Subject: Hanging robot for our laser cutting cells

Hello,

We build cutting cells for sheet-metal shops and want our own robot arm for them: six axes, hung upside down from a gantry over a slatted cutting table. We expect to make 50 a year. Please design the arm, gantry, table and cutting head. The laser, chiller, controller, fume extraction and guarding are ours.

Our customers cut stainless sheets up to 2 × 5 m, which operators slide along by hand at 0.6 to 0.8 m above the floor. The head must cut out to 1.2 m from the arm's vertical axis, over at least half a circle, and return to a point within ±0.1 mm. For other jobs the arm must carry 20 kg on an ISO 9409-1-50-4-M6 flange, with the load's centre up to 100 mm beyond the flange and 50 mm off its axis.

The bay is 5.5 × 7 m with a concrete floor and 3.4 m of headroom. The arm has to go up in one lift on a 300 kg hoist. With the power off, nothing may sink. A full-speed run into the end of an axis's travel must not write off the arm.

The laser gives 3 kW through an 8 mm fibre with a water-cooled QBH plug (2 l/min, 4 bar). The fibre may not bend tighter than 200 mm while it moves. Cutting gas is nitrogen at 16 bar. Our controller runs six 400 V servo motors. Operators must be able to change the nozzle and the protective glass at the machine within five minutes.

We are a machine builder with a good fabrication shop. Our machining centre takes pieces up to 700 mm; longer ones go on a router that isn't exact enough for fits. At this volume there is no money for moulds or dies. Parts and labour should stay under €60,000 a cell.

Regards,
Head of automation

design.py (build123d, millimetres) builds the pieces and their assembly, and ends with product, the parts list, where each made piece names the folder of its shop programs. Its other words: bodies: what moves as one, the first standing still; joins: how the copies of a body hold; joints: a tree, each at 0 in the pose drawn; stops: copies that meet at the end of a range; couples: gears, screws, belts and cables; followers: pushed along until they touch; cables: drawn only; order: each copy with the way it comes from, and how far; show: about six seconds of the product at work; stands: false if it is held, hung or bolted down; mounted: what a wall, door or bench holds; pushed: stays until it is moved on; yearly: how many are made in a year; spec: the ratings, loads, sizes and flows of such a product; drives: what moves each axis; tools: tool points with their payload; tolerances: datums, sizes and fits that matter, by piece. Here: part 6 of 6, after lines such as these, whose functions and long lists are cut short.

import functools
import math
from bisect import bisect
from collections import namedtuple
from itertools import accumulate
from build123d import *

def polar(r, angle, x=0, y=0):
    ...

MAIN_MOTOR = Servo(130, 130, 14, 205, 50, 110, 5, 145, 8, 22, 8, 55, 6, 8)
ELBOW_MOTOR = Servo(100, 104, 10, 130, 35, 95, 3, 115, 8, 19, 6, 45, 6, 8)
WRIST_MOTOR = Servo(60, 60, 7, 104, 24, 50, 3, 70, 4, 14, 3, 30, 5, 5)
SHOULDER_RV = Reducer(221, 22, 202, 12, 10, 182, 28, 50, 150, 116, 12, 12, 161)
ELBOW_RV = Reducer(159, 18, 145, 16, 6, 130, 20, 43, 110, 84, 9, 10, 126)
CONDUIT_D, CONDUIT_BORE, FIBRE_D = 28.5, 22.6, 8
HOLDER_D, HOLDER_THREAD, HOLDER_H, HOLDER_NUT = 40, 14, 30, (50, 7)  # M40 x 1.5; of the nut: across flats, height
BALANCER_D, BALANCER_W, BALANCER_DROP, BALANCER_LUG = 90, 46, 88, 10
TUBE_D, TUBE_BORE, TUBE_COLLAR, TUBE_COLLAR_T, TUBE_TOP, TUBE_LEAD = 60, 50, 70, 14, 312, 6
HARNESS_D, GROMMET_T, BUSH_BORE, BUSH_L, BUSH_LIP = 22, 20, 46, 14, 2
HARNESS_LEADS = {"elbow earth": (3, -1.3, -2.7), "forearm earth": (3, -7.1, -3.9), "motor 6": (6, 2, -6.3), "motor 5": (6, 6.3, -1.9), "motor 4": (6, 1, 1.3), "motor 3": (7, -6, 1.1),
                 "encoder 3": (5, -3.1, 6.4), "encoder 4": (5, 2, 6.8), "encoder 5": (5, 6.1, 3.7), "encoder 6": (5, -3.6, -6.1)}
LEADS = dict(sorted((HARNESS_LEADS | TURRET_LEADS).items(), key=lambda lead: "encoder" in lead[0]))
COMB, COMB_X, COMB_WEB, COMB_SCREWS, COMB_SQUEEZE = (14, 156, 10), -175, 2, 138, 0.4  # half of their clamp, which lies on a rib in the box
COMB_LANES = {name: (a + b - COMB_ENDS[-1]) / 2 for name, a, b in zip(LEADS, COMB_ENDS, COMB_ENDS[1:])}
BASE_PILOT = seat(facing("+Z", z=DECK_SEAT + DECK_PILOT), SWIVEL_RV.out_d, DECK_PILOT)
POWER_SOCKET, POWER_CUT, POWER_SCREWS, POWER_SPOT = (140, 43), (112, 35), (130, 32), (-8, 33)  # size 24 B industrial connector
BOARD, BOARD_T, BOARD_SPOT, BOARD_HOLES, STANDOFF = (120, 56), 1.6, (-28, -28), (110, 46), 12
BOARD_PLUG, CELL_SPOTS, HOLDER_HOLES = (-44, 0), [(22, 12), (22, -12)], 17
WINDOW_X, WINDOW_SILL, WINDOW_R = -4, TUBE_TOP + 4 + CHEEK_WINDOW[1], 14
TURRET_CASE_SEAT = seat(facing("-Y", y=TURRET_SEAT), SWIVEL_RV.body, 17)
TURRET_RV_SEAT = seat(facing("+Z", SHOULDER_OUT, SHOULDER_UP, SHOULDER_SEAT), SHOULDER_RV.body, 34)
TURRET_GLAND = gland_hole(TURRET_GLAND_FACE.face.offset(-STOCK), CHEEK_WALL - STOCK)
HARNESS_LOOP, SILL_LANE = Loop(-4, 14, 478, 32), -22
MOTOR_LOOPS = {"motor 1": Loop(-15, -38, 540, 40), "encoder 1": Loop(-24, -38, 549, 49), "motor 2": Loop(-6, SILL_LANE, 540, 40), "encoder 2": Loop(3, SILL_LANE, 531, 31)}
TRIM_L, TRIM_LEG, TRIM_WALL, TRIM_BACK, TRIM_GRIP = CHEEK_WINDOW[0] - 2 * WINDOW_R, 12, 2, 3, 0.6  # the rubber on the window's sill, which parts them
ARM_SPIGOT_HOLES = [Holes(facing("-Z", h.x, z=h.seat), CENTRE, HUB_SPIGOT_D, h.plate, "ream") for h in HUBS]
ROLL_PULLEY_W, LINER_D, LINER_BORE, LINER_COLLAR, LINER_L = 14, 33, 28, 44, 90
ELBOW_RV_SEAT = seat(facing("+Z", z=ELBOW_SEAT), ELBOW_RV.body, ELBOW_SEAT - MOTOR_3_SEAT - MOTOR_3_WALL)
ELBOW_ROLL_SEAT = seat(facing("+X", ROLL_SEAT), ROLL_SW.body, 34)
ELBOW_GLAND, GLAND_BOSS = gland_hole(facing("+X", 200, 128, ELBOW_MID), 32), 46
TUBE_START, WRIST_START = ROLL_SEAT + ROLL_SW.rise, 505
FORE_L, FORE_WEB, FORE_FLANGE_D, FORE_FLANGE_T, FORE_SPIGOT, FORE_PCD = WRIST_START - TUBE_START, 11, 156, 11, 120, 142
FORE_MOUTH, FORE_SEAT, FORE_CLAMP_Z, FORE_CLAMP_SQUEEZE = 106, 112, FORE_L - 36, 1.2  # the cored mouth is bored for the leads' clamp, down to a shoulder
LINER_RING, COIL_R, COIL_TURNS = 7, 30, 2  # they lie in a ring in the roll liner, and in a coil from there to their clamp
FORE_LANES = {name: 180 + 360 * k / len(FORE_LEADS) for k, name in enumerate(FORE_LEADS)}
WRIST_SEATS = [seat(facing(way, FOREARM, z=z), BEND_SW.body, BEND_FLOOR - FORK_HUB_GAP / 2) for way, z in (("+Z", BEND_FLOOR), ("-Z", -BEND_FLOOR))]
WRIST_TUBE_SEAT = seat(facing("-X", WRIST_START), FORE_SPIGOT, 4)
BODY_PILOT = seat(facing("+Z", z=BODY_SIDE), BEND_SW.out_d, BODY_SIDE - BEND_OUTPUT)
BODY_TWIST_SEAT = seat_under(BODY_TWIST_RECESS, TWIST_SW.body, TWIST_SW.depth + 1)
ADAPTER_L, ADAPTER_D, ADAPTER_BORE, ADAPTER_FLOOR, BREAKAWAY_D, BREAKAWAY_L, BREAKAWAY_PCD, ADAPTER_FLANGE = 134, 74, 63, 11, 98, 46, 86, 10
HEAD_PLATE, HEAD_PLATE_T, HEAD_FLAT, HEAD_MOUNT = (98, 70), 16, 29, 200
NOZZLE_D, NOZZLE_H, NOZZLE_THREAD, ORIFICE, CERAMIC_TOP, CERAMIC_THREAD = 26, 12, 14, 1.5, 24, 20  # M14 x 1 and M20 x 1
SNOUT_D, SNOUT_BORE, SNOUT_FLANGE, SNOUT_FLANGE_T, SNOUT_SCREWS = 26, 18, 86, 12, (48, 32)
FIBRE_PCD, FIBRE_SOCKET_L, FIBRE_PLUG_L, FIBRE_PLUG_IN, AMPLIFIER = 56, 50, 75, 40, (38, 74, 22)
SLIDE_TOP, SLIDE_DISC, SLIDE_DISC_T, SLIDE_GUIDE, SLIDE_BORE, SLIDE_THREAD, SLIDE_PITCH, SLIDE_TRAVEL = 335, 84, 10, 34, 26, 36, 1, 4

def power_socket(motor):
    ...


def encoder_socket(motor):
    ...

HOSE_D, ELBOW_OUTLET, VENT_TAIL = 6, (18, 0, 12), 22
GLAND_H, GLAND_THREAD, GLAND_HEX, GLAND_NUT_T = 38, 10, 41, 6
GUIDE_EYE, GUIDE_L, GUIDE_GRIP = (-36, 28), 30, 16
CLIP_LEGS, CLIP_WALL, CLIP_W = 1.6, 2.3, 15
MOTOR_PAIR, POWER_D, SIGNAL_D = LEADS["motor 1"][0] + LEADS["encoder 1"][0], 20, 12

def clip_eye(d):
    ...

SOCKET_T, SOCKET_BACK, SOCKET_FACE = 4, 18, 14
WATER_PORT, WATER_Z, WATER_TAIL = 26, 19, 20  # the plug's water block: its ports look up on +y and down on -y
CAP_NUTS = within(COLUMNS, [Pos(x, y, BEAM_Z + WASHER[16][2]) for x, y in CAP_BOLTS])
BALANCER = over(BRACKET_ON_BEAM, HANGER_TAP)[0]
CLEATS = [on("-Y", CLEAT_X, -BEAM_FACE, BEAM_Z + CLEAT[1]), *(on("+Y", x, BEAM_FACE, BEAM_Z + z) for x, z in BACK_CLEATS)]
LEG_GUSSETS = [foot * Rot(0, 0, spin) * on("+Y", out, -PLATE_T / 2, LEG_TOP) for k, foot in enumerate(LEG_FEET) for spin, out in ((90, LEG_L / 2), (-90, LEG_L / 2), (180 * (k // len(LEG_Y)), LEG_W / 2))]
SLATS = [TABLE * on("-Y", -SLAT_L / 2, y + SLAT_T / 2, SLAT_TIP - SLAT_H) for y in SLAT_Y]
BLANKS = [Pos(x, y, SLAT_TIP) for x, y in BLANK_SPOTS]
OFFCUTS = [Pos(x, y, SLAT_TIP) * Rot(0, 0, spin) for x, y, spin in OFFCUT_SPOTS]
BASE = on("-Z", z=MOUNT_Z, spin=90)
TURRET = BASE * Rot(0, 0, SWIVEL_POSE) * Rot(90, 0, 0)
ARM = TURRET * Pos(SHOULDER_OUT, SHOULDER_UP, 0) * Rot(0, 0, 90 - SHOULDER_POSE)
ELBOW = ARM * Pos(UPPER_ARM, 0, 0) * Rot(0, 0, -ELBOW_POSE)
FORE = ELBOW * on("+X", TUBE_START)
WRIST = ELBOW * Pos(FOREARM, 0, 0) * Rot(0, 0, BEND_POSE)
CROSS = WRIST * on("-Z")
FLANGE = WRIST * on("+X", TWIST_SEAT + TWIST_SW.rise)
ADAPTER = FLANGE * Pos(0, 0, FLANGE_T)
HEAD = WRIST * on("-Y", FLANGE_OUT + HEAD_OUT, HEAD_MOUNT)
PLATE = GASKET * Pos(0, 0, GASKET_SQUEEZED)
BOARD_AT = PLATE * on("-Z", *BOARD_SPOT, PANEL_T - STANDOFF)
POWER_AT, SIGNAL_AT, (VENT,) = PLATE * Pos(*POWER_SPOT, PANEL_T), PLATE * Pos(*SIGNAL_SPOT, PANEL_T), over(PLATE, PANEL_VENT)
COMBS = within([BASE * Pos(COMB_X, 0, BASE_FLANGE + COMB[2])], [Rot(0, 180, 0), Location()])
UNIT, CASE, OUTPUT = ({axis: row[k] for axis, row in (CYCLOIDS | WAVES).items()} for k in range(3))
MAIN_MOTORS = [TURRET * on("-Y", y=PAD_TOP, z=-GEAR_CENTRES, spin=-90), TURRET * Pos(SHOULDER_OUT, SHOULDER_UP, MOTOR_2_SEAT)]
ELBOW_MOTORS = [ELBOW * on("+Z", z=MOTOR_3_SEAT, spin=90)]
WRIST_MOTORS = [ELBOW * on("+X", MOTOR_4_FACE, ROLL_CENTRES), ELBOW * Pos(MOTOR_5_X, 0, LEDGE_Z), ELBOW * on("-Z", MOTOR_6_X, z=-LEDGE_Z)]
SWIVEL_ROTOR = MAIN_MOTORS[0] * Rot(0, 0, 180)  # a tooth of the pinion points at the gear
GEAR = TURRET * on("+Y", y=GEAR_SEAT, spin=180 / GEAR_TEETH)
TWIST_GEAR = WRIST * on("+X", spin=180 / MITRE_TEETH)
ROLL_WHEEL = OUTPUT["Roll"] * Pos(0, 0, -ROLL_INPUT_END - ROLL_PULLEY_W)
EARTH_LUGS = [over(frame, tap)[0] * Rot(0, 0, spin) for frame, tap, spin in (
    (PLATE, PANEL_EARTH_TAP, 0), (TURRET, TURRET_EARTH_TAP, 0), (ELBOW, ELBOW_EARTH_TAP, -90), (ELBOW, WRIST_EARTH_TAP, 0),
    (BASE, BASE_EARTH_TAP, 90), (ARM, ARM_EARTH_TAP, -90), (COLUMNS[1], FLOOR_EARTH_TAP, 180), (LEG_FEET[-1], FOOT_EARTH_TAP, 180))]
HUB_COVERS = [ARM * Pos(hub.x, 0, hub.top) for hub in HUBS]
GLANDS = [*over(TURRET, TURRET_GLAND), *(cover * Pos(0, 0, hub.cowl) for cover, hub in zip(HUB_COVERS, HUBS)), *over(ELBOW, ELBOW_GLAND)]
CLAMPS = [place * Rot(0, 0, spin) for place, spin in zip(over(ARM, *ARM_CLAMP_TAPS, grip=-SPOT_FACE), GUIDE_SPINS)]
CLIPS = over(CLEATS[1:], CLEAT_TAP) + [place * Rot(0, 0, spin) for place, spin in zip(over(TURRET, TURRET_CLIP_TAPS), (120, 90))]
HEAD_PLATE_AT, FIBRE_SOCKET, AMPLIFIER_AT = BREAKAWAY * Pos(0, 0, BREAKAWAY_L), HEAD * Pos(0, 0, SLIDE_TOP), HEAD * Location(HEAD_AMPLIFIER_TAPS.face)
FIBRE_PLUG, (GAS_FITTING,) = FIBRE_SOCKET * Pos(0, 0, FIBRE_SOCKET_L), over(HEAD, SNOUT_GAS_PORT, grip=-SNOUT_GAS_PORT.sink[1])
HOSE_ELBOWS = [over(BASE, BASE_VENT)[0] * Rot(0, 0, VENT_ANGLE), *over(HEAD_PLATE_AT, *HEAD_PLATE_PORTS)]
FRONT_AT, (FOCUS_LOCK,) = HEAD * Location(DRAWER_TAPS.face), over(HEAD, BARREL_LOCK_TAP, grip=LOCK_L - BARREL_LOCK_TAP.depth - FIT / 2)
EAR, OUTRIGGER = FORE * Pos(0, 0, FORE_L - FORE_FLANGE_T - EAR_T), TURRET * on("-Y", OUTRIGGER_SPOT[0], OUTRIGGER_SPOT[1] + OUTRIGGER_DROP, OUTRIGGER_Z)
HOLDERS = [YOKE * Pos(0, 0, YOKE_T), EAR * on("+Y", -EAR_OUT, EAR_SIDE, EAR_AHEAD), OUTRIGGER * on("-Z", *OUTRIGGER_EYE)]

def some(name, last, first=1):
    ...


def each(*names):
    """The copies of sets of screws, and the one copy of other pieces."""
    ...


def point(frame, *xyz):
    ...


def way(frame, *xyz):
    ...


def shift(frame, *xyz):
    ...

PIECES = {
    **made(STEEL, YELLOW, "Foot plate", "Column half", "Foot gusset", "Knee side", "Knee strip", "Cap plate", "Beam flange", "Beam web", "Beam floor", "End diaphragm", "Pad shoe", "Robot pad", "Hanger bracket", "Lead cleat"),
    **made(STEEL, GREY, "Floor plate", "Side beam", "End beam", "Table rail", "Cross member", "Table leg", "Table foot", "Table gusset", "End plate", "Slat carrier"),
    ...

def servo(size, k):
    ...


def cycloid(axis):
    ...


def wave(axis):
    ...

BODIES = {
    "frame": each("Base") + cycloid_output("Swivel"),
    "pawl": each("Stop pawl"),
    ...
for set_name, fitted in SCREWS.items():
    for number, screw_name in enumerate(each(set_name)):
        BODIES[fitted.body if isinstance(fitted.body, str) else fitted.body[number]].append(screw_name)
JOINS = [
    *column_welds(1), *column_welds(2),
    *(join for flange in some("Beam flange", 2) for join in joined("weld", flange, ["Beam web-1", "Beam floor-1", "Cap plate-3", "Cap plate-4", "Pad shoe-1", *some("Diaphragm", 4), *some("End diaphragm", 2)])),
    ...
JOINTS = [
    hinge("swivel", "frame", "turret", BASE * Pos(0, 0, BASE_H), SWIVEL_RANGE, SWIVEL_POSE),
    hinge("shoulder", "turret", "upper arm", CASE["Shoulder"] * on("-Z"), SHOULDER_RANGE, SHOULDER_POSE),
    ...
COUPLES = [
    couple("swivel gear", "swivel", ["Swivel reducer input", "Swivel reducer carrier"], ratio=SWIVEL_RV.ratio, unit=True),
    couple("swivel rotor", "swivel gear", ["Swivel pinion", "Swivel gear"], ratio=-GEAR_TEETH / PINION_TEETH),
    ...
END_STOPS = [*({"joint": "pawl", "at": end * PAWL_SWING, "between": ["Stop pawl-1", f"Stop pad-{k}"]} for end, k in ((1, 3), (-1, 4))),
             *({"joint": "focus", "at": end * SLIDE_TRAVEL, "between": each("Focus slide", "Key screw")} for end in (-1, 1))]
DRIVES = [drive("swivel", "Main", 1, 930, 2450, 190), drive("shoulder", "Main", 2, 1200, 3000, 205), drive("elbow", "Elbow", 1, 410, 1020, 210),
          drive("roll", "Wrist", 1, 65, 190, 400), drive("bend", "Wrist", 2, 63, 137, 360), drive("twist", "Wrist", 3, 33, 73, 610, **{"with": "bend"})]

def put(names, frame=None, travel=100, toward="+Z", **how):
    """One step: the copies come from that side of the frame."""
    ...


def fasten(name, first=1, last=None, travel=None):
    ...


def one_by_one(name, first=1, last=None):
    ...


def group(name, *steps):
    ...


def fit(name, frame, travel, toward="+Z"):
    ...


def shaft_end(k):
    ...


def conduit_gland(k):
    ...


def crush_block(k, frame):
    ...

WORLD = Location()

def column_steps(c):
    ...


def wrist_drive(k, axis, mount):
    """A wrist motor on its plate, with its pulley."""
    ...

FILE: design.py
def reducer_steps(axis, *more):
    return group(f"{axis} reducer", put(cycloid(axis)), put(f"{axis} O-ring", in_place="opened"), *more), fit(f"{axis} reducer", CASE[axis], 120), fasten(f"{axis} case screw")


TURRET_STEPS = group(
    "turret", put("Turret"), put("Earth lug-2", TURRET, 150, "-Z"), fasten("Earth screw", 2, 2, 150), put(some("Motor lead clip", 2), TURRET, 200, "-Z"), fasten("Clip screw", 4, 5, 200),
    {"put": each("Edge trim"), "path": [shift(TURRET, 0, -2 * TRIM_LEG, 0), shift(TURRET, 0, 0, -200)]},
    put("Lip seal", CASE["Swivel"], 110), *reducer_steps("Swivel", put("Swivel gear", GEAR, 30), fasten("Swivel gear screw")),
    group("swivel drive", put(servo("Main", 1)), put("Swivel pinion", SWIVEL_ROTOR, 70), put("Pinion washer", SWIVEL_ROTOR, 20), fasten("Pinion screw")),
    put("Main motor O-ring-1", TURRET, 30, "+Y"), fit("swivel drive", SWIVEL_ROTOR, 100, "-Z"), fasten("Main motor screw", 1, 4), put(some("Grease plug", 2), TURRET, 30, "+Y"),
    *reducer_steps("Shoulder"), put(["Main motor O-ring-2", "Grease plug-3"], TURRET, 90, "-Z"), put(servo("Main", 2), TURRET, 130, "-Z"), fasten("Main motor screw", 5, 8), fasten("Input gear screw", 1, 1, 110),
    fasten("Stop screw", 1, 2), *crush_block(1, TURRET), *crush_block(2, TURRET), put("Cable gland-1", GLANDS[0], 30))
ELBOW_STEPS = group(
    "elbow", put("Elbow housing"), put("Earth lug-3", ELBOW, 160, "-Z"), fasten("Earth screw", 3, 3, 160), put(some("Tooling plug", 9, 7), ELBOW, 20),
    *reducer_steps("Elbow"), put(["Elbow motor O-ring", "Grease plug-6"], ELBOW, 160, "-Z"), put(servo("Elbow", 1), ELBOW, 160, "-Z"), fasten("Elbow motor screw"), fasten("Input gear screw", 2, 2, 70),
    fasten("Stop screw", 3, 3), put("Elbow crush block", ELBOW, 40), fasten("Crush block screw", 5, 5), put("Cable gland-4", GLANDS[3], 30),
    group("roll reducer", put(wave("Roll")), put("Roll pulley", ROLL_WHEEL, 30, "-Z"), fasten("Roll pulley screw")), fit("roll reducer", FORE, 100), fasten("Roll case screw"),
    wrist_drive(1, "roll", "Roll motor bracket"), {"put": ["@roll drive"], "path": [shift(ELBOW, 0, 0, -3), shift(ELBOW, -20, -3.5, 0), shift(ELBOW, 0, 0, -200)]},
    put("Roll belt", in_place="wound"), fasten("Bracket screw"),
    put("Roll liner", FORE, 110), put("Forearm tube", FORE, 30), fasten("Roll output screw", travel=310), put("Forearm clamp", FORE, 60))
WRIST_STEPS = group(
    "wrist", put("Wrist housing"), put("Earth lug-4", ELBOW, 190, "-X"), fasten("Earth screw", 4, 4, 190), put("Forearm dowel", ELBOW, 20, "-X"),
    put(some("Tooling plug", 11, 10), ELBOW, 30), put(some("Tooling plug", 13, 12), ELBOW, 30, "-Z"),
    group("wrist body", put("Wrist body"), put("Grease plug-7", WRIST, 20, "+Y"), put("Grease plug-8", WRIST, 20, "-Y"), put("Trunnion O-ring", CROSS, 20)), fit("wrist body", WRIST, 160, "+X"),
    put(wave("Bend"), ELBOW, 50), fasten("Fork screw", 1, 12), fasten("Bend output screw", travel=130),
    group("twist reducer", put(wave("Twist")), put("Mitre gear-2", TWIST_GEAR, 30, "-Z"), *shaft_end(4)), put("Twist O-ring", FLANGE, 20), fit("twist reducer", FLANGE, 90),
    put("Wrist cap", FLANGE, 30), fasten("Wrist cap screw"),
    group("tool flange", put("Tool flange"), put("Tool dowel", FLANGE, 20)), fit("tool flange", FLANGE, 20), fasten("Tool flange screw"),
    group("trunnion", put("Trunnion"), put(["Cross bearing outer ring-1", "Cross bearing inner ring-1"], CROSS, 20, "-Z"), put("Cross shaft seal", CROSS, 20, "-Z"),
          group("cross shaft", put("Cross shaft"), put("Parallel key-1", CROSS, 15, "+X"), put("Mitre gear-1", CROSS, 30, "-Z"), *shaft_end(3)), fit("cross shaft", CROSS, 70, "-Z"),
          put("Long spacer", CROSS, 60), put(["Cross bearing outer ring-2", "Cross bearing inner ring-2"], CROSS, 30), put("Short spacer", CROSS, 30), put("Parallel key-2", CROSS, 15, "+X")),
    fit("trunnion", CROSS, 90), fasten("Trunnion screw", travel=60),
    group("carrier", put("Bearing carrier"), put(["Support bearing outer ring", "Support bearing inner ring"], CROSS, 20, "-Z")), fit("carrier", CROSS, 50), fasten("Fork screw", 13, 24),
    put("Plain pulley-1", ELBOW, 20), *shaft_end(1), put("Plain pulley-2", CROSS, 20), *shaft_end(2))
# Each of these motors is plugged beside the bay, on its leads' service loops, and goes in with its belt on its pulley; the belt then slides onto the plain pulley
WRIST_DRIVE_STEPS = [
    wrist_drive(2, "bend", "Motor plate-1"), fit("bend drive", ELBOW, 170), put("Bend belt", in_place="wound"), fasten("Motor plate screw", 1, 4),
    wrist_drive(3, "twist", "Motor plate-2"), fit("twist drive", ELBOW, 170, "-Z"), put("Twist belt", in_place="wound"), fasten("Motor plate screw", 5, 8)]
PANEL_STEPS = group(
    "connector plate", put("Connector plate"), put(some("Standoff", 4), PLATE, 20), put(["Power connector", "Signal connector", "Relief vent"], PLATE, 40), fasten("Connector screw"), fasten("Receptacle screw"),
    put("Earth lug", PLATE, 20, "-Z"), fasten("Earth screw", 1, 1), put("Battery board", BOARD_AT, 30), fasten("Board screw"))
HEAD_STEPS = group(
    "head", put("Head body"), put(some("Tool dowel", 6, 5), HEAD, 20, "-X"), put(some("Nozzle tube dowel", 2), HEAD, 20, "-Z"), put("Focus lens", HEAD, 120), *one_by_one("Centring screw"),
    put("Lens sleeve", HEAD, 120), put("Collimating lens", HEAD, 20), put("Lens O-ring", HEAD, 20), put("Collimator barrel", HEAD, 40), fasten("Barrel screw", travel=110), put("Focus O-ring", in_place="opened"),
    group("focus", put("Focus slide"), put("Focus ring", HEAD, 50, "-Z")), fit("focus", HEAD, 40), *one_by_one("Focus ring screw"), fasten("Key screw"),
    put(["Fibre socket", "Fibre plug"], HEAD, 20), fasten("Fibre socket screw", travel=140), put("Focus lock screw", FOCUS_LOCK, 20),
    group("nozzle tube", put("Nozzle tube"), put("Drawer seal", HEAD, 10)), fit("nozzle tube", HEAD, 20, "-Z"), fasten("Nozzle tube screw"),
    group("drawer", put("Glass drawer"), put("Glass O-ring", HEAD, 20), put("Cover glass", HEAD, 20), put("Glass retainer", HEAD, 20),
          group("front", put("Drawer front"), put("Drawer gasket", FRONT_AT, 10, "-Z")), fit("front", FRONT_AT, 20), fasten("Drawer front screw")), fit("drawer", FRONT_AT, 70), put(some("Drawer screw", 2), FRONT_AT, 30),
    put("Ceramic ring", HEAD, 20, "-Z"), put("Nozzle", HEAD, 20, "-Z"), put("Gas fitting", GAS_FITTING, 20), put("Height sensor", AMPLIFIER_AT, 20), fasten("Amplifier screw"),
    put("Head plate", HEAD, 20, "-X"), fasten("Head plate screw"), *(put(f"Hose elbow-{k}", HOSE_ELBOWS[k - 1], 20) for k in (2, 3)),
    fasten("Post stud"), put(some("Conduit post", 2), HEAD, 20), group("yoke", put("Conduit yoke"), *conduit_gland(1)), fit("yoke", HEAD, 20), fasten("Yoke screw"))
ROBOT_STEPS = group(
    "robot", put("Base"), put("Cable tube", BASE, 220), put("Edge bush-1", BASE, 20), put(["Edge bush-2", "Hose elbow-1", "Earth lug-5"], BASE, 130, "-Z"), fasten("Earth screw", 5, 5, 130),
    put(some("Deck plug", 8), BASE, 60), put("Deck O-ring", BASE, 220), fasten("Stop screw", 4, 5), *crush_block(3, BASE), *crush_block(4, BASE), put("Stop pawl", BASE, 40), put("Pawl screw", BASE, 80),
    {"put": each("Lead clamp"), "path": [shift(BASE, 0, 0, 2 * COMB[2]), shift(BASE, -180, 0, 0)]},
    put("Lead clamp-2", BASE, 180, "-X"), fasten("Lead clamp screw", travel=180), put(some("Deck plug", 10, 9), BASE, 20),
    TURRET_STEPS, fit("turret", BASE, 220), fasten("Swivel carrier screw", travel=130),
    group("upper arm", put("Upper arm"), put(some("Hub spigot", 2) + some("Hub O-ring", 2) + some("Tooling plug", 19, 14), ARM, 70, "-Z"), put(some("Tooling plug", 3), ARM, 20, "-Z"), put(some("Tooling plug", 6, 4), ARM, 20)),
    fit("upper arm", ARM, 80), put(some("Shoulder washer", SHOULDER_RV.out_n), ARM, 70), fasten("Shoulder carrier screw", travel=110), put("Earth lug-6", ARM, 70), fasten("Earth screw", 6, 6, 70),
    ELBOW_STEPS, fit("elbow", ELBOW, 80, "-Z"), put(some("Elbow washer", ELBOW_RV.out_n), ARM, 70), fasten("Elbow carrier screw", travel=110), put(some("Grease plug", 5, 4), ARM, 70),
    WRIST_STEPS, fit("wrist", FORE, 30), *one_by_one("Forearm screw"), put("Conduit ear", EAR, 60, "-X"), *one_by_one("Ear screw"), *conduit_gland(2),
    put("Conduit outrigger", TURRET, 30), fasten("Outrigger screw"), *conduit_gland(3), *WRIST_DRIVE_STEPS, *(put([f"Fibre clamp-{k}", f"Fibre clamp cap-{k}"], clamp, 30) for k, clamp in enumerate(CLAMPS, 1)), *one_by_one("Fibre clamp screw"),
    *(step for k, name in enumerate(("Shoulder cover", "Elbow hub cover"), 1)
      for step in (group(name.lower(), put(name), put(f"Cable gland-{k + 1}", ARM, 20), put(f"Gland nut-{k}", ARM, 70, "-Z")), fit(name.lower(), ARM, 30))),
    fasten("Hub cover screw"), put("Elbow cover", ELBOW, 120, "-Z"), fasten("Elbow cover screw", travel=100),
    put("Belt cover-1", ELBOW, 40), fasten("Belt cover screw", 1, 8, 40), put("Belt cover-2", ELBOW, 40, "-Z"), fasten("Belt cover screw", 9, 16, 40),
    put("Connector gasket", PLATE, 20), PANEL_STEPS, fit("connector plate", PLATE, 50), fasten("Connector plate screw"))
BEAM_STEPS = group(
    "beam", put("Beam web"), put("Beam flange-1", WORLD, 50, "-Y"), put("Beam flange-2", WORLD, 50, "+Y"), put(some("Diaphragm", 4) + some("End diaphragm", 2), WORLD, 200, "-Z"), put("Beam floor", WORLD, 50, "-Z"),
    put(["Cap plate-3", "Cap plate-4", "Pad shoe"], WORLD, 50, "-Z"), put(["Hanger bracket", "Lead cleat"], WORLD, 50, "-Y"), put(some("Lead cleat", len(CLEATS), 2), WORLD, 50, "+Y"))
TABLE_STEPS = group(
    "table", put("Table rail-1"), put(some("Cross member", 3), WORLD, 50, "+X"), put("Table rail-2", WORLD, 50, "+X"), put(some("Table leg", 6), WORLD, 50, "-Z"), put(some("Table foot", 6), WORLD, 50, "-Z"),
    *(put([f"Table gusset-{3 * k + n}" for k in legs], LEG_GUSSETS[3 * legs[0] + n - 1], 200, "+X") for n, legs in ((1, range(6)), (2, range(6)), (3, range(3)), (3, range(3, 6)))),
    put(some("Side beam", 2), WORLD, 50), put(some("End beam", 2), WORLD, 250), put(some("End plate", 2), WORLD, 50, "-Y"), put(some("End plate", 4, 3), WORLD, 50, "+Y"),
    put(some("Slat carrier", 3), WORLD, 250), put(some("Slat carrier", 6, 4), WORLD, 250))
ORDER = [
    put(some("Floor plate", 2)), put(some("Floor anchor", 8), WORLD, 170), *column_steps(1), *column_steps(2), BEAM_STEPS, fit("beam", WORLD, 100), *one_by_one("Cap plate bolt"),
    *(put(copy, WORLD, 30) for copy in some("Cap plate washer", len(CAP_NUTS)) + some("Cap plate nut", len(CAP_NUTS))),
    group("pad", put("Robot pad"), put(some("Base dowel", 2), WORLD, 30, "-Z"), put(some("Pad shim", 4), WORLD, 20)), fit("pad", WORLD, 50, "-Z"), put(some("Pad washer", 4), WORLD, 20), fasten("Pad bolt"),
    ROBOT_STEPS, fit("robot", WORLD, 100, "-Z"), *one_by_one("Base screw"), put("Head adapter", FLANGE, 30), fasten("Adapter screw", travel=160),
    group("breakaway", put("Breakaway"), put("Tool dowel-2", FLANGE, 20, "-Z"), put(some("Tool dowel", 4, 3), FLANGE, 20)), fit("breakaway", FLANGE, 30), *one_by_one("Breakaway screw", 1, 4),
    HEAD_STEPS, fit("head", FLANGE, 30), *one_by_one("Breakaway screw", 5, 8), put("Spring balancer", BALANCER, 40), fasten("Balancer screw"), put(["Warning sign", "Small sign"], WORLD, 30, "-Y"),
    put(["Beam clip", "Power clip", "Signal clip"], WORLD, 40, "+Y"), fasten("Clip screw", 1, 3),
    TABLE_STEPS, fit("table", WORLD, 4500, "-Y"), put(some("Table anchor", 12), WORLD, 130), put(some("Earth lug", 8, 7), WORLD, 20), fasten("Earth screw", 7, 7, 80), fasten("Earth screw", 8, 8, 80),
    put(some("End bumper", 2), WORLD, 50, "-Y"), fasten("Bumper screw", travel=100), put("Hole plug-1", WORLD, 30, "-X"), put("Hole plug-2", WORLD, 30, "+X"),
    put(some("Slat", len(SLATS)), WORLD, 130), put(some("Cut blank", len(BLANKS)) + some("Offcut", len(OFFCUTS)), WORLD, 50),
]


def via(body, frame, *stations):
    """Points of a cable on one body, each a place and a heading in the frame."""
    return [[body, point(frame, *station[:3]), way(frame, *station[3:])] for station in stations]


def cable(d, *legs, finish="black rubber"):
    return {"d": d, "finish": finish, "through": [station for leg in legs for station in leg]}


def lead(name, *legs):
    return cable(LEADS[name][0], *legs, finish=EARTH if "earth" in name else "black rubber")


def beside(stations, across, a, b):
    """The stations of a lead that lies at (a, b) in a bundle; where the bundle begins, a is measured along across."""
    out = []
    for x, y, z, *heading in stations:
        along = Vector(heading).normalized()
        across = (Vector(across) - along * along.dot(Vector(across))).normalized()
        out.append((*(Vector(x, y, z) + across * a + along.cross(across) * b), *heading))
    return out


def bends(r, *spots):
    """The stations of a lead that runs between these spots and rounds each inner one by the radius r."""
    out, spots = [], [Vector(spot) for spot in spots]
    last = spots[0]
    for before, here, after in zip(spots, spots[1:], spots[2:]):
        a, b = (here - before).normalized(), (after - here).normalized()
        half = math.radians(a.get_angle(b)) / 2
        for at, heading in ((here - a * r * math.tan(half), a), (here + (b - a).normalized() * r * (1 / math.cos(half) - 1), a + b), (here + b * r * math.tan(half), b)):
            if min((at - last).length, (at - spots[-1]).length) > 2:
                out.append((*at, *heading))
                last = at
    return out


def service_loop(start, end, r, rise=0):
    """A hump in a lead between the connector plate and the base, by which the plate comes 100 out of the box with all its leads on."""
    (x0, y0, z0), (x1, y1, z1) = start, end
    crest = z0 + 2 * r + rise
    return via("frame", BASE, *bends(r, start, (x0 + r, y0, z0), (x0 + r, y0, crest), (x1 - r, y1, crest), (x1 - r, y1, z1), end))


def in_base(frame, *xyz):
    return point(BASE.inverse() * frame, *xyz)


def through_the_base(name):
    """From its connector over a service loop, through the lead clamp, round a quarter turn and along the cable tube, in which it lies untwisted at the swivel's zero."""
    (_, x, z), lane = LEADS[name], COMB_LANES[name]
    z = HARNESS_LANE - z if name in HARNESS_LEADS else z
    socket, pin, r = (SIGNAL_AT, polar(13, SIGNAL_PINS[name]), 20) if "encoder" in name else (POWER_AT, (lane - POWER_SPOT[0], 0), 34)
    return (via("frame", socket, (*pin, -SOCKET_BACK, 0, 0, -1)) + service_loop(in_base(socket, *pin, -SOCKET_BACK), in_base(COMBS[1], -COMB[0] / 2, lane, 0), r)
            + via("frame", COMBS[1], *((end * COMB[0] / 2, lane, 0, 1, 0, 0) for end in (-1, 1)))
            + via("frame", BASE, (-TURN_R, -z, TURN_Z - TURN_R - x, 1, 0, 0), (x, -z, TURN_Z, 0, 0, 1)))


def down_the_cheek(lane, *onward):
    """On along the axis to the bottom of the cheek's hollow, and round a half turn. A loose braided sleeve keeps these leads off the cast walls"""
    x, z, end, r = HARNESS_LOOP
    half_turn = bends(r, (x, TUBE_TOP, z), (x, end, z), (x, end, z + 2 * r), (x, TUBE_TOP, z + 2 * r))
    return via("turret", TURRET, *beside([*half_turn, *onward], (1, 0, 0), *lane))


def into_the_harness(name):
    """Back up the hollow, past the stop's boss, to the start of the jacket in the gland."""
    mouth = TURRET_GLAND.face.offset(-GLAND_THREAD).origin
    return down_the_cheek(LEADS[name][1:], (-28, 396, 73, -0.8, -1, -0.1), (-60, 356, 73, -0.8, -1, 0), (*mouth, 0, 0, 1))


def behind_the_motor(name):
    """Out of the cheek's window, on along the axis between the cheek and motor 1, and round a half turn."""
    (_, lane_x, lane_z), (x, z, end, r) = LEADS[name], MOTOR_LOOPS[name]
    return via("turret", TURRET, (lane_x, TUBE_TOP, lane_z, 0, 1, -0.1), (lane_x, WINDOW_SILL, SILL_LANE, 0, end - WINDOW_SILL, z - SILL_LANE),
               *bends(r, (x, TUBE_TOP, z), (x, end, z), (x + 2 * r, end, z), (x + 2 * r, TUBE_TOP, z)))


def out_of_the_harness(name):
    """From the end of the jacket in the elbow's gland, past the roll motor's bracket."""
    x, y, z = ELBOW_GLAND.face.origin
    return via("elbow", ELBOW, *beside([(x - GLAND_THREAD, y, z, -1, 0, 0), (137, 143, -8, -1, 0, -0.1)], (0, 0, 1), *LEADS[name][1:]))


def coil(angle, u):
    """The point at the share u of a lead's way from the liner to the forearm's clamp."""
    r = LINER_RING + (COIL_R - LINER_RING) * math.sin(min(2 * u, 0.5) * math.pi) ** 2
    return Vector(*polar(r, angle + COIL_TURNS * math.degrees(math.tau * u - math.sin(math.tau * u))), FORE_WEB + u * (FORE_CLAMP_Z - FORE_WEB))


def down_the_forearm(name):
    """Under the roll motor, through the liner, and round the coil that winds and unwinds as the forearm rolls."""
    angle, shares = FORE_LANES[name], [k / (8 * COIL_TURNS) for k in range(8 * COIL_TURNS + 1)]
    loop = [(LINER_MOUTH, 0, 0, -1, 0, 0), (94, 15, -36, -0.3, 1, -0.9), (85, 82, -55, -0.2, 1, 1)]
    to_the_liner = [(*station[:3], *(-v for v in station[3:])) for station in beside(loop, (0, 1, 0), *polar(LINER_RING, -angle))[::-1]]
    return (out_of_the_harness(name) + via("elbow", ELBOW, *to_the_liner)
            + via("forearm", FORE, *((*coil(angle, u), *(coil(angle, u + 0.001) - coil(angle, u - 0.001))) for u in shares), (*polar(COIL_R, angle), FORE_CLAMP_Z + GROMMET_T, 0, 0, 1)))


def plugged(body, frame, socket):
    return via(body, frame, (*socket, 0, 0, -1))


def gland(k, body, inward):
    stations = [(0, 0, -GLAND_THREAD, 0, 0, 1), (0, 0, GLAND_H, 0, 0, 1)]
    return via(body, GLANDS[k], *([(*s[:5], -1) for s in stations[::-1]] if inward else stations))


def clipped(k, body, d, heading, off=0):
    """Through the eye of a P-clip, along its y or against it."""
    x, _, z = clip_eye(d)
    return via(body, CLIPS[k], *((x + off, end * heading * CLIP_W / 2, z, 0, heading, 0) for end in (-1, 1)))


def lug(k, body):
    return via(body, EARTH_LUGS[k], (0, 18, 2.5, 0, -1, -0.3))


def hosed(k, body, heading):
    """Out of a hose elbow, or with -1 into it."""
    return via(body, HOSE_ELBOWS[k], (ELBOW_OUTLET[0] - 8, *ELBOW_OUTLET[1:], heading, 0, 0), (*ELBOW_OUTLET, heading, 0, 0))[::heading]


def gripped(k, body, heading):
    """The conduit through a split gland, out of its body, or with -1 into it."""
    return via(body, HOLDERS[k], *((0, 0, z, 0, 0, heading) for z in (-HOLDER_THREAD, HOLDER_H)))[::heading]


def in_conduit(angle, heading=1):
    """Into the conduit's open end on the head, beside the fibre, or with -1 out of it."""
    return via("flange", HOLDERS[0], *((*polar((CONDUIT_BORE - HOSE_D) / 2 - 0.5, angle), z, 0, 0, heading) for z in (-HOLDER_THREAD, HOLDER_H)))[::heading]


def water_port(side):
    """Water runs down through both."""
    return via("focus", FIBRE_PLUG, *((0, side * WATER_PORT, WATER_Z + side * z, 0, 0, -1) for z in (WATER_TAIL, 10)))[::side]


SIGNAL_PINS = dict(zip((name for name in LEADS if "encoder" in name), (180, 240, 300, 0, 120, 60)))  # round the socket, so that no two leads cross
HARNESS_LANE, TURN_R, TURN_Z, LINER_MOUTH = 7, 50, 74, TUBE_START + 3 - LINER_L

EARTH, HOSE, FIBRE_TOP = "#7fae2a plastic", "white plastic", SLIDE_TOP + FIBRE_SOCKET_L + FIBRE_PLUG_L
# Rails, all from the controller's cabinet, which is left out; its two-channel stop circuit takes the torque off all six drives, sets the brakes and shuts off the beam.
#   Motors: 400 V three-phase from six servo drives, by 18 poles of the power connector. Peak 20 A each for axes 1 and 2 (2.5 mm2), 11 A for axis 3 (1.5 mm2), 4 A each for axes 4 to 6 (0.75 mm2).
#   Brakes: 24 V, 3.5 A in all, one output for each, by 12 poles of the power connector and a pair in its motor's lead.
#   Encoders: 5 V, 1 A in all, and an RS-485 pair for each to its drive, by 30 poles of the signal connector. There the battery board joins all six, and with the cabinet off keeps their counts on 3.6 V, 0.2 mA.
#   Head: 24 V, 0.1 A to the height sensor, which takes in the nozzle's sensing lead and the breakaway's crash switch; both are inputs of the controller, by one lead that runs with the fibre and the hoses in one conduit.
#   Earth: 4 mm2 from the power connector to its plate, the base and the turret; 2.5 mm2 in the harness to upper arm, elbow and forearm; 6 mm2 from the cabinet to the portal, and on to the table, whose sheet the height sensor measures against.
# All leads are PUR robot cable, rated for a twist of 360 degrees a metre each way. They twist freely from the lead clamp, through the cable tube and round their hanging loops, to the turret's clips, gland and earth lug: no tie goes between.
CABLES = [
    lead("motor 1", through_the_base("motor 1"), behind_the_motor("motor 1"), via("turret", TURRET, (58, 396, -41, -0.3, -1, 0), (0, 352, -39, -1, 0, 0.1)),
         clipped(3, "turret", MOTOR_PAIR, 1, 3), via("turret", TURRET, (-111, 398, -43, -0.4, 0.5, -1)), plugged("turret", MAIN_MOTORS[0], power_socket(MAIN_MOTOR))),
    lead("encoder 1", through_the_base("encoder 1"), behind_the_motor("encoder 1"), via("turret", TURRET, (60, 404, -51, -0.4, -1, 0), (0, 361, -46, -1, 0, 0.2)),
         clipped(3, "turret", MOTOR_PAIR, 1, -5), via("turret", TURRET, (-112, 417, -105, -0.1, 0.6, -1), (-80, 476, -140, 0.3, 1, 0)), plugged("turret", MAIN_MOTORS[0], encoder_socket(MAIN_MOTOR))),
    lead("motor 2", through_the_base("motor 2"), behind_the_motor("motor 2"), via("turret", TURRET, (55, 450, SILL_LANE, -0.8, -1, 0), (33, 391, SILL_LANE, 0, -1, 0), (45, 361, SILL_LANE, 1, -1, 0)),
         clipped(4, "turret", MOTOR_PAIR, -1, -3), via("turret", TURRET, (139, 368, -55, 0.6, 0.6, -1)), plugged("turret", MAIN_MOTORS[1], power_socket(MAIN_MOTOR))),
    lead("encoder 2", through_the_base("encoder 2"), behind_the_motor("encoder 2"), via("turret", TURRET, (48, 456, SILL_LANE, -0.8, -1, 0), (24, 391, SILL_LANE, 0, -1, 0), (39, 355, SILL_LANE, 1, -1, 0)),
         clipped(4, "turret", MOTOR_PAIR, -1, 5), via("turret", TURRET, (152, 369, -76, 0.5, 0.5, -1)), plugged("turret", MAIN_MOTORS[1], encoder_socket(MAIN_MOTOR))),
    lead("turret earth", through_the_base("turret earth"), via("turret", TURRET, (15, WINDOW_SILL, 10, 0, 1, 0.1)), down_the_cheek((4, -12)),
         via("turret", TURRET, (18, 348, 58, 0.1, -1, 0), (20, 322, 84, 0, 0, 1)), lug(1, "turret")),
    # The ten leads of axes 3 to 6 run in one jacket from the turret's gland to the elbow's. It enters and leaves the upper arm on the axes, and both its loops lie where the arm never sweeps
    *(lead(name, through_the_base(name), into_the_harness(name)) for name in HARNESS_LEADS),
    cable(HARNESS_D, gland(0, "turret", False), via("turret", TURRET, (-70, 372, 278, 0.3, 0.8, 1), (-18, 514, 405, 1, 0.6, 1), (86, 509, 445, 1, -0.5, -0.1), (136, 479, 413, 0.6, -0.5, -1)), gland(1, "upper arm", True),
          via("upper arm", ARM, (25, -7, 245, 1, -0.3, -1), (82, -22, 218, 1, -0.2, -0.2), (200, -28, 192, 1, -0.1, -0.1), (365, -42, 184, 1, 0, 0), (560, -26, 170, 1, 0.1, 0), (691, -4, 163, 1, 0.1, 0.1), (745, -2, 188, 1, 0, 1)), gland(2, "upper arm", False),
          via("elbow", ELBOW, (92, 20, 410, 1, 0.2, 0.3), (326, 62, 160, 0.2, 0.1, -1), (339, 84, 67, -0.1, 0.4, -1)), gland(3, "elbow", True)),
    # Its branches have plugs under the elbow cover, which are parted to change a motor or the roll belt
    lead("motor 3", out_of_the_harness("motor 3"), via("elbow", ELBOW, (74, 113, -38, -0.2, -1, -0.8), (69, 23, -20, -0.4, -1, 0)), plugged("elbow", ELBOW_MOTORS[0], power_socket(ELBOW_MOTOR))),
    lead("encoder 3", out_of_the_harness("encoder 3"), via("elbow", ELBOW, (72, 122, -35, -0.4, -0.8, -1), (61, 45, -43, 0, -1, 0)), plugged("elbow", ELBOW_MOTORS[0], encoder_socket(ELBOW_MOTOR))),
    lead("motor 4", out_of_the_harness("motor 4"), via("elbow", ELBOW, (106, 108, -31, -0.1, -1, -0.2)), plugged("elbow", WRIST_MOTORS[0], power_socket(WRIST_MOTOR))),
    lead("encoder 4", out_of_the_harness("encoder 4"), via("elbow", ELBOW, (72, 120, -25, -0.6, -1, -0.6)), plugged("elbow", WRIST_MOTORS[0], encoder_socket(WRIST_MOTOR))),
    lead("elbow earth", out_of_the_harness("elbow earth"), via("elbow", ELBOW, (104, 97, -47, -0.1, -1, 0.1), (92, 10, 10, -0.2, -1, 0.4), (52, -62, 34, -1, -0.1, 0.2)), lug(2, "elbow")),
    # In the wrist's bay each lead has a service loop
    lead("motor 5", down_the_forearm("motor 5"), via("forearm", ELBOW, (550, -42, -22, 1, -0.2, -0.3), (648, -44, -1, 0, 0, 1), (598, -42, 31, -1, 0.1, 0)), plugged("forearm", WRIST_MOTORS[1], power_socket(WRIST_MOTOR))),
    lead("encoder 5", down_the_forearm("encoder 5"), via("forearm", ELBOW, (552, -46, -29, 1, -0.2, -0.2), (661, -53, -1, -0.1, 0, 1), (603, -48, 22, -1, 0.2, -0.1)), plugged("forearm", WRIST_MOTORS[1], encoder_socket(WRIST_MOTOR))),
    lead("motor 6", down_the_forearm("motor 6"), via("forearm", ELBOW, (562, 38, -36, 1, 0.2, -0.4), (633, 37, 12, -0.3, 0.1, 1), (537, 56, 3, -0.1, 0.1, -1), (608, 47, -35, 1, -0.3, 0.1)), plugged("forearm", WRIST_MOTORS[2], power_socket(WRIST_MOTOR))),
    lead("encoder 6", down_the_forearm("encoder 6"), via("forearm", ELBOW, (564, 45, -31, 1, 0.1, -0.3), (638, 43, 10, -0.2, 0, 1), (551, 57, 9, -0.1, 0, -1), (626, 50, -22, 1, -0.2, 0.2)), plugged("forearm", WRIST_MOTORS[2], encoder_socket(WRIST_MOTOR))),
    lead("forearm earth", down_the_forearm("forearm earth"), via("forearm", ELBOW, (545, -36, -38, 1, -0.5, -0.3), (640, -40, -42, 1, 0, 0)), lug(3, "forearm")),
    # The battery line, the swivel's vent and the other earth wires; the upper arm's is crimped to the elbow's in the harness
    cable(4, via("frame", BOARD_AT, (*BOARD_PLUG, BOARD_T + 7, 0, 0, 1), (-10, 0, 32, 1, 0, 0), (64, 0, 42, 1, 0, 0)), via("frame", SIGNAL_AT, (0, 0, -SOCKET_BACK, 0, 0, 1))),
    cable(HOSE_D, via("frame", VENT, *((0, 0, z, 0, 0, -1) for z in (-12, -VENT_TAIL))), service_loop(in_base(VENT, 0, 0, -VENT_TAIL), (-210, 80, 50), 22, 30),
          via("frame", BASE, (-180, 79, 56, 1, 0, 0.4), (-120, 70, 84, 1, -0.2, 0.2)), hosed(0, "frame", -1), finish=HOSE),
    cable(4, via("frame", POWER_AT, (-52, 10, -SOCKET_BACK, 0, 0, -1), (-50, -40, -50, -0.6, -1, 0.4)), lug(0, "frame"), finish=EARTH),
    cable(4, via("frame", POWER_AT, (50, -10, -SOCKET_BACK, 0, 0, -1)), service_loop(in_base(POWER_AT, 50, -10, -SOCKET_BACK), (-222, 62, 56), 20, 26),
          via("frame", BASE, (-196, 62, 58, 1, 0, 0.2), (-140, 28, 88, 0.8, -1, 0.4)), lug(4, "frame"), finish=EARTH),
    cable(3, via("upper arm", HUB_COVERS[0], (0, HARNESS_D / 2, 40, 0.4, 1, -1), (38, 28, -22, 0.2, 0, -1)), lug(5, "upper arm"), finish=EARTH),
    cable(5, via("frame", EARTH_LUGS[6], (0, 18, 2.5, 0, 1, 0.3)), via("frame", WORLD, (1800, 260, 30, -0.4, 1, -0.1), (1750, 400, 3, -0.4, 1, 0), (1524, 850, 3, 0, 1, 0), (1518, 912, 21, 0, 1, 0.2)), lug(7, "frame"), finish=EARTH),
    # The conduit is slit along its length, so that the fibre is laid in with its plug on. It holds the fibre, three 6 mm hoses and the sensor lead, which fill two fifths of its bore and leave its open end under the head's yoke.
    # Its three glands part it into loops: 1.7 m for the wrist, 2.1 m for shoulder, elbow and roll, and 1.65 m for the swivel, which hangs on the balancer's rope.
    # The middle loop slides in the upper arm's guide. At the furthest reach of its three axes it spans 1.62 m, and the rest goes into its bends
    # In cutting moves none bends under the moving fibre's R 200 or touches a link, and the rope runs out 0.3 m. The laser source with its chiller and gas valve, and the cell's light-tight guard, are left out
    cable(CONDUIT_D, gripped(0, "flange", 1), via("flange", WORLD, (705, 15, 2060, 1, -0.5, 1), (750, -35, 2285, -0.4, -0.1, 1), (575, -35, 2415, -1, 0.1, 0.1), (330, -30, 2245, -0.3, -0.3, -1), (150, -165, 1960, -0.4, -0.1, -1)),
          gripped(1, "forearm", 1), via("forearm", WORLD, (135, 275, 1720, 0.7, 1, -0.4), (-40, 670, 1645, -1, 0.1, 0.1)), via("upper arm", WORLD, (-280, 350, 1825, 0.6, -1, 0.7)),
          via("upper arm", CLAMPS[1], *((end * GUIDE_L / 8, *GUIDE_EYE, -1, 0, 0) for end in (1, -1))), via("turret", WORLD, (220, 320, 2070, 1, 0.3, 0.8)), gripped(2, "turret", -1),
          via("turret", WORLD, (335, 285, 2485, 0.2, -1, 1)), via("frame", WORLD, (390, -40, 2535, 0.3, -1, -0.5), (790, -85, 2315, 0.9, 1, 0.1)), clipped(0, "frame", CONDUIT_D, -1)),
    cable(FIBRE_D, via("focus", HEAD, (0, 0, FIBRE_TOP, 0, 0, 1)), gripped(0, "flange", 1), finish="#e0b020 plastic"),
    cable(HOSE_D, via("flange", GAS_FITTING, (0, 0, 8, 0, 0, 1), (0, 0, 18, 0, 0, 1)), via("flange", HEAD, (0, 92, 125, 0, 0, 1), (22, 52, 330, 0.05, -0.2, 1), (14, 13, 450, -0.2, -0.3, 1)), in_conduit(35), finish=HOSE),
    # Cooling water, 2 l/min: down the conduit to the fibre's plug, through the head plate, and back
    cable(HOSE_D, in_conduit(100, -1), via("flange", HEAD, (-1, 16, 458, 0, 0.6, -1)), water_port(1), finish=HOSE),
    cable(HOSE_D, water_port(-1), via("flange", HEAD, (-20, -48, 325, -0.2, -0.2, -1)), hosed(2, "flange", -1), finish=HOSE),
    cable(HOSE_D, hosed(1, "flange", 1), via("flange", HEAD, (-19, 50, 330, 0.05, -0.25, 1), (-17, 9, 450, 0.15, -0.3, 1)), in_conduit(165), finish=HOSE),
    cable(5, via("flange", HEAD, (HEAD_FLAT + 11, 0, HEAD_MOUNT + AMPLIFIER[1] / 2, 0, 0, 1), (48, 0, 330, 0, 0, 1), (18, -7, 450, -0.35, 0, 1)), in_conduit(-35), finish=HOSE),
    cable(4, via("flange", HEAD, (-HEAD_FLAT - HEAD_PLATE_T - BREAKAWAY_L / 2, 0, HEAD_MOUNT + BREAKAWAY_D / 2, 0, 0, 1), (-10, 34, 274, 1, 0.1, 0), (HEAD_FLAT + 11, 11, HEAD_MOUNT + AMPLIFIER[1] / 2, 0, 0, -1)), finish=HOSE),
    cable(3, via("flange", HEAD, (HEAD_FLAT + 11, 0, HEAD_MOUNT - AMPLIFIER[1] / 2, 0, 0, -1), (49, 0, 92, 0, 0, -1), (32, 0, 36, -0.3, 0, -1), (SNOUT_D / 2, 0, (NOZZLE_H + CERAMIC_TOP) / 2, -1, 0, 0)), finish=HOSE),
    cable(3, via("frame", BALANCER, (-BALANCER_D / 2 - 23, -BALANCER_DROP - 22, 23, -1, -0.6, 0)), via("frame", WORLD, (560, -185, 2398, -0.2, 0.3, -1)), finish="bright steel"),
    # The controller's power and signal cables, as far as their clips on the beam; their hoods belong to the cabinet
    cable(POWER_D, via("frame", POWER_AT, (0, 0, SOCKET_FACE, 0, 0, 1), (0, 0, 60, 0, 0, 1)), via("frame", WORLD, (8, 456, 2610, 0, 1, 1), (4, 479, 2668, 0, 0, 1), (0, 440, 2738, 0, -1, 0.6), (-8, 276, 2755, 0, -1, 0.4)), clipped(1, "frame", POWER_D, -1)),
    cable(SIGNAL_D, via("frame", SIGNAL_AT, (0, 0, SOCKET_FACE, 0, 0, 1), (0, 0, 50, 0, 0, 1)), via("frame", WORLD, (-55, 500, 2600, 0.2, 0.5, 1), (45, 490, 2740, 1, -0.5, 0.3), (280, 270, 2750, 0.7, -0.7, 0.3)), clipped(2, "frame", SIGNAL_D, -1)),
]

AXES = ("swivel", "shoulder", "elbow", "roll", "bend", "twist")
TO_STRIP = [(-28.3, 9.8, -39.6, -38.8, -36.9, 28.3), (-28.3, 20.2, -60.7, -33.8, -45.6, 20.3), (-20.6, 24.2, -61.6, -40.9, -45.1, 25.8), (-16.2, 28.8, -63.2, -44.3, -43.8, 29.4),
            (-13.5, 33.8, -65.6, -45.9, -42.1, 31.8), (-11.6, 39.1, -68.9, -46.4, -40.3, 33.2), (-11.6, 31.5, -49.2, -55, -32.6, 45.9)]
ABOVE_DISC = (148.1, 12, -39.9, 1.4, -27.9, -1.1)
ROUND_DISC = [(148.1, 22.1, -61.1, 1.1, -39, -0.7), (173.1, 27, -62.5, -31.7, -40.1, 21.2), (172.6, 36.2, -67, -33.2, -35.9, 24.1), (162.1, 43.9, -72.4, -20.1, -30.3, 15.4),
              (148.7, 46.9, -74.9, 0.5, -27.9, -0.4), (135.2, 44, -72.5, 21.2, -30.4, -16.2), (124.6, 36.4, -67.1, 34.3, -36.2, -24.9), (123.7, 27.1, -62.5, 33.1, -40.4, -22.1)]


def move(angles, seconds, steady=False):
    return {"move": dict(zip(AXES, angles)), "seconds": seconds, "steady": steady}


SHOW = [move(TO_STRIP[0], 0.6), move(TO_STRIP[1], 0.3), *(move(angles, 0.2, True) for angles in TO_STRIP[2:-1]), move(TO_STRIP[-1], 0.3), move(ABOVE_DISC, 1.2), move(ROUND_DISC[0], 0.3),
        *(move(angles, 0.25, True) for angles in ROUND_DISC[1:] + ROUND_DISC[:1]), move(ABOVE_DISC, 0.3), move((0,) * 6, 1)]


def bored_h7(*seats):
    return {"features": [{"at": point(Location(bore.face), bore.spots[0][0] + bore.d / 2, bore.spots[0][1], -bore.depth / 2), "size": "H7"} for bore in seats]}


product = {
    "name": "Gantry-mounted inverted six-axis laser cutting robot arm",
    "yearly": 50,
    "pieces": PIECES,
    "bodies": BODIES,
    "joins": JOINS,
    "joints": JOINTS,
    "couples": COUPLES,
    "stops": END_STOPS,
    "followers": [{"joint": "pawl", "between": each("Stop pawl", "Turret"), "pushed": True}],
    "drives": DRIVES,
    "tools": [{"on": "Tool flange-1", "at": point(ADAPTER), "payload_kg": 20}],
    "tolerances": {"Base": bored_h7(BASE_PILOT), "Turret": bored_h7(TURRET_CASE_SEAT, TURRET_RV_SEAT), "Upper arm": bored_h7(*ARM_SPIGOT_HOLES),
                   "Elbow housing": bored_h7(ELBOW_RV_SEAT, ELBOW_ROLL_SEAT), "Wrist housing": bored_h7(WRIST_TUBE_SEAT, *WRIST_SEATS), "Wrist body": bored_h7(BODY_PILOT, BODY_TWIST_SEAT)},
    "cables": CABLES,
    "order": ORDER,
    "show": SHOW,
    "stands": False,
    "mounted": some("Floor plate", 2) + some("Floor anchor", 8) + some("Table foot", 6) + some("Table anchor", 12),
    "spec": {"grams": 2850000,  # an estimate: the arm's 230 kg, about 1.5 t for the portal and 1.1 t for the table
             "flows": [{"of": "nitrogen", "bar": 16, "in": point(GAS_FITTING, 0, 0, -12), "out": point(HEAD, 0, 0, 1), "bore": ORIFICE},
                       {"of": "water", "bar": 4, "in": point(FIBRE_PLUG, 0, WATER_PORT, WATER_Z + 6), "out": point(FIBRE_PLUG, 0, -WATER_PORT, WATER_Z - 6), "bore": 3},
                       {"of": "water", "bar": 4, "in": point(HOSE_ELBOWS[2], 4, *ELBOW_OUTLET[1:]), "out": point(HOSE_ELBOWS[1], 4, *ELBOW_OUTLET[1:]), "bore": 3}]},
}
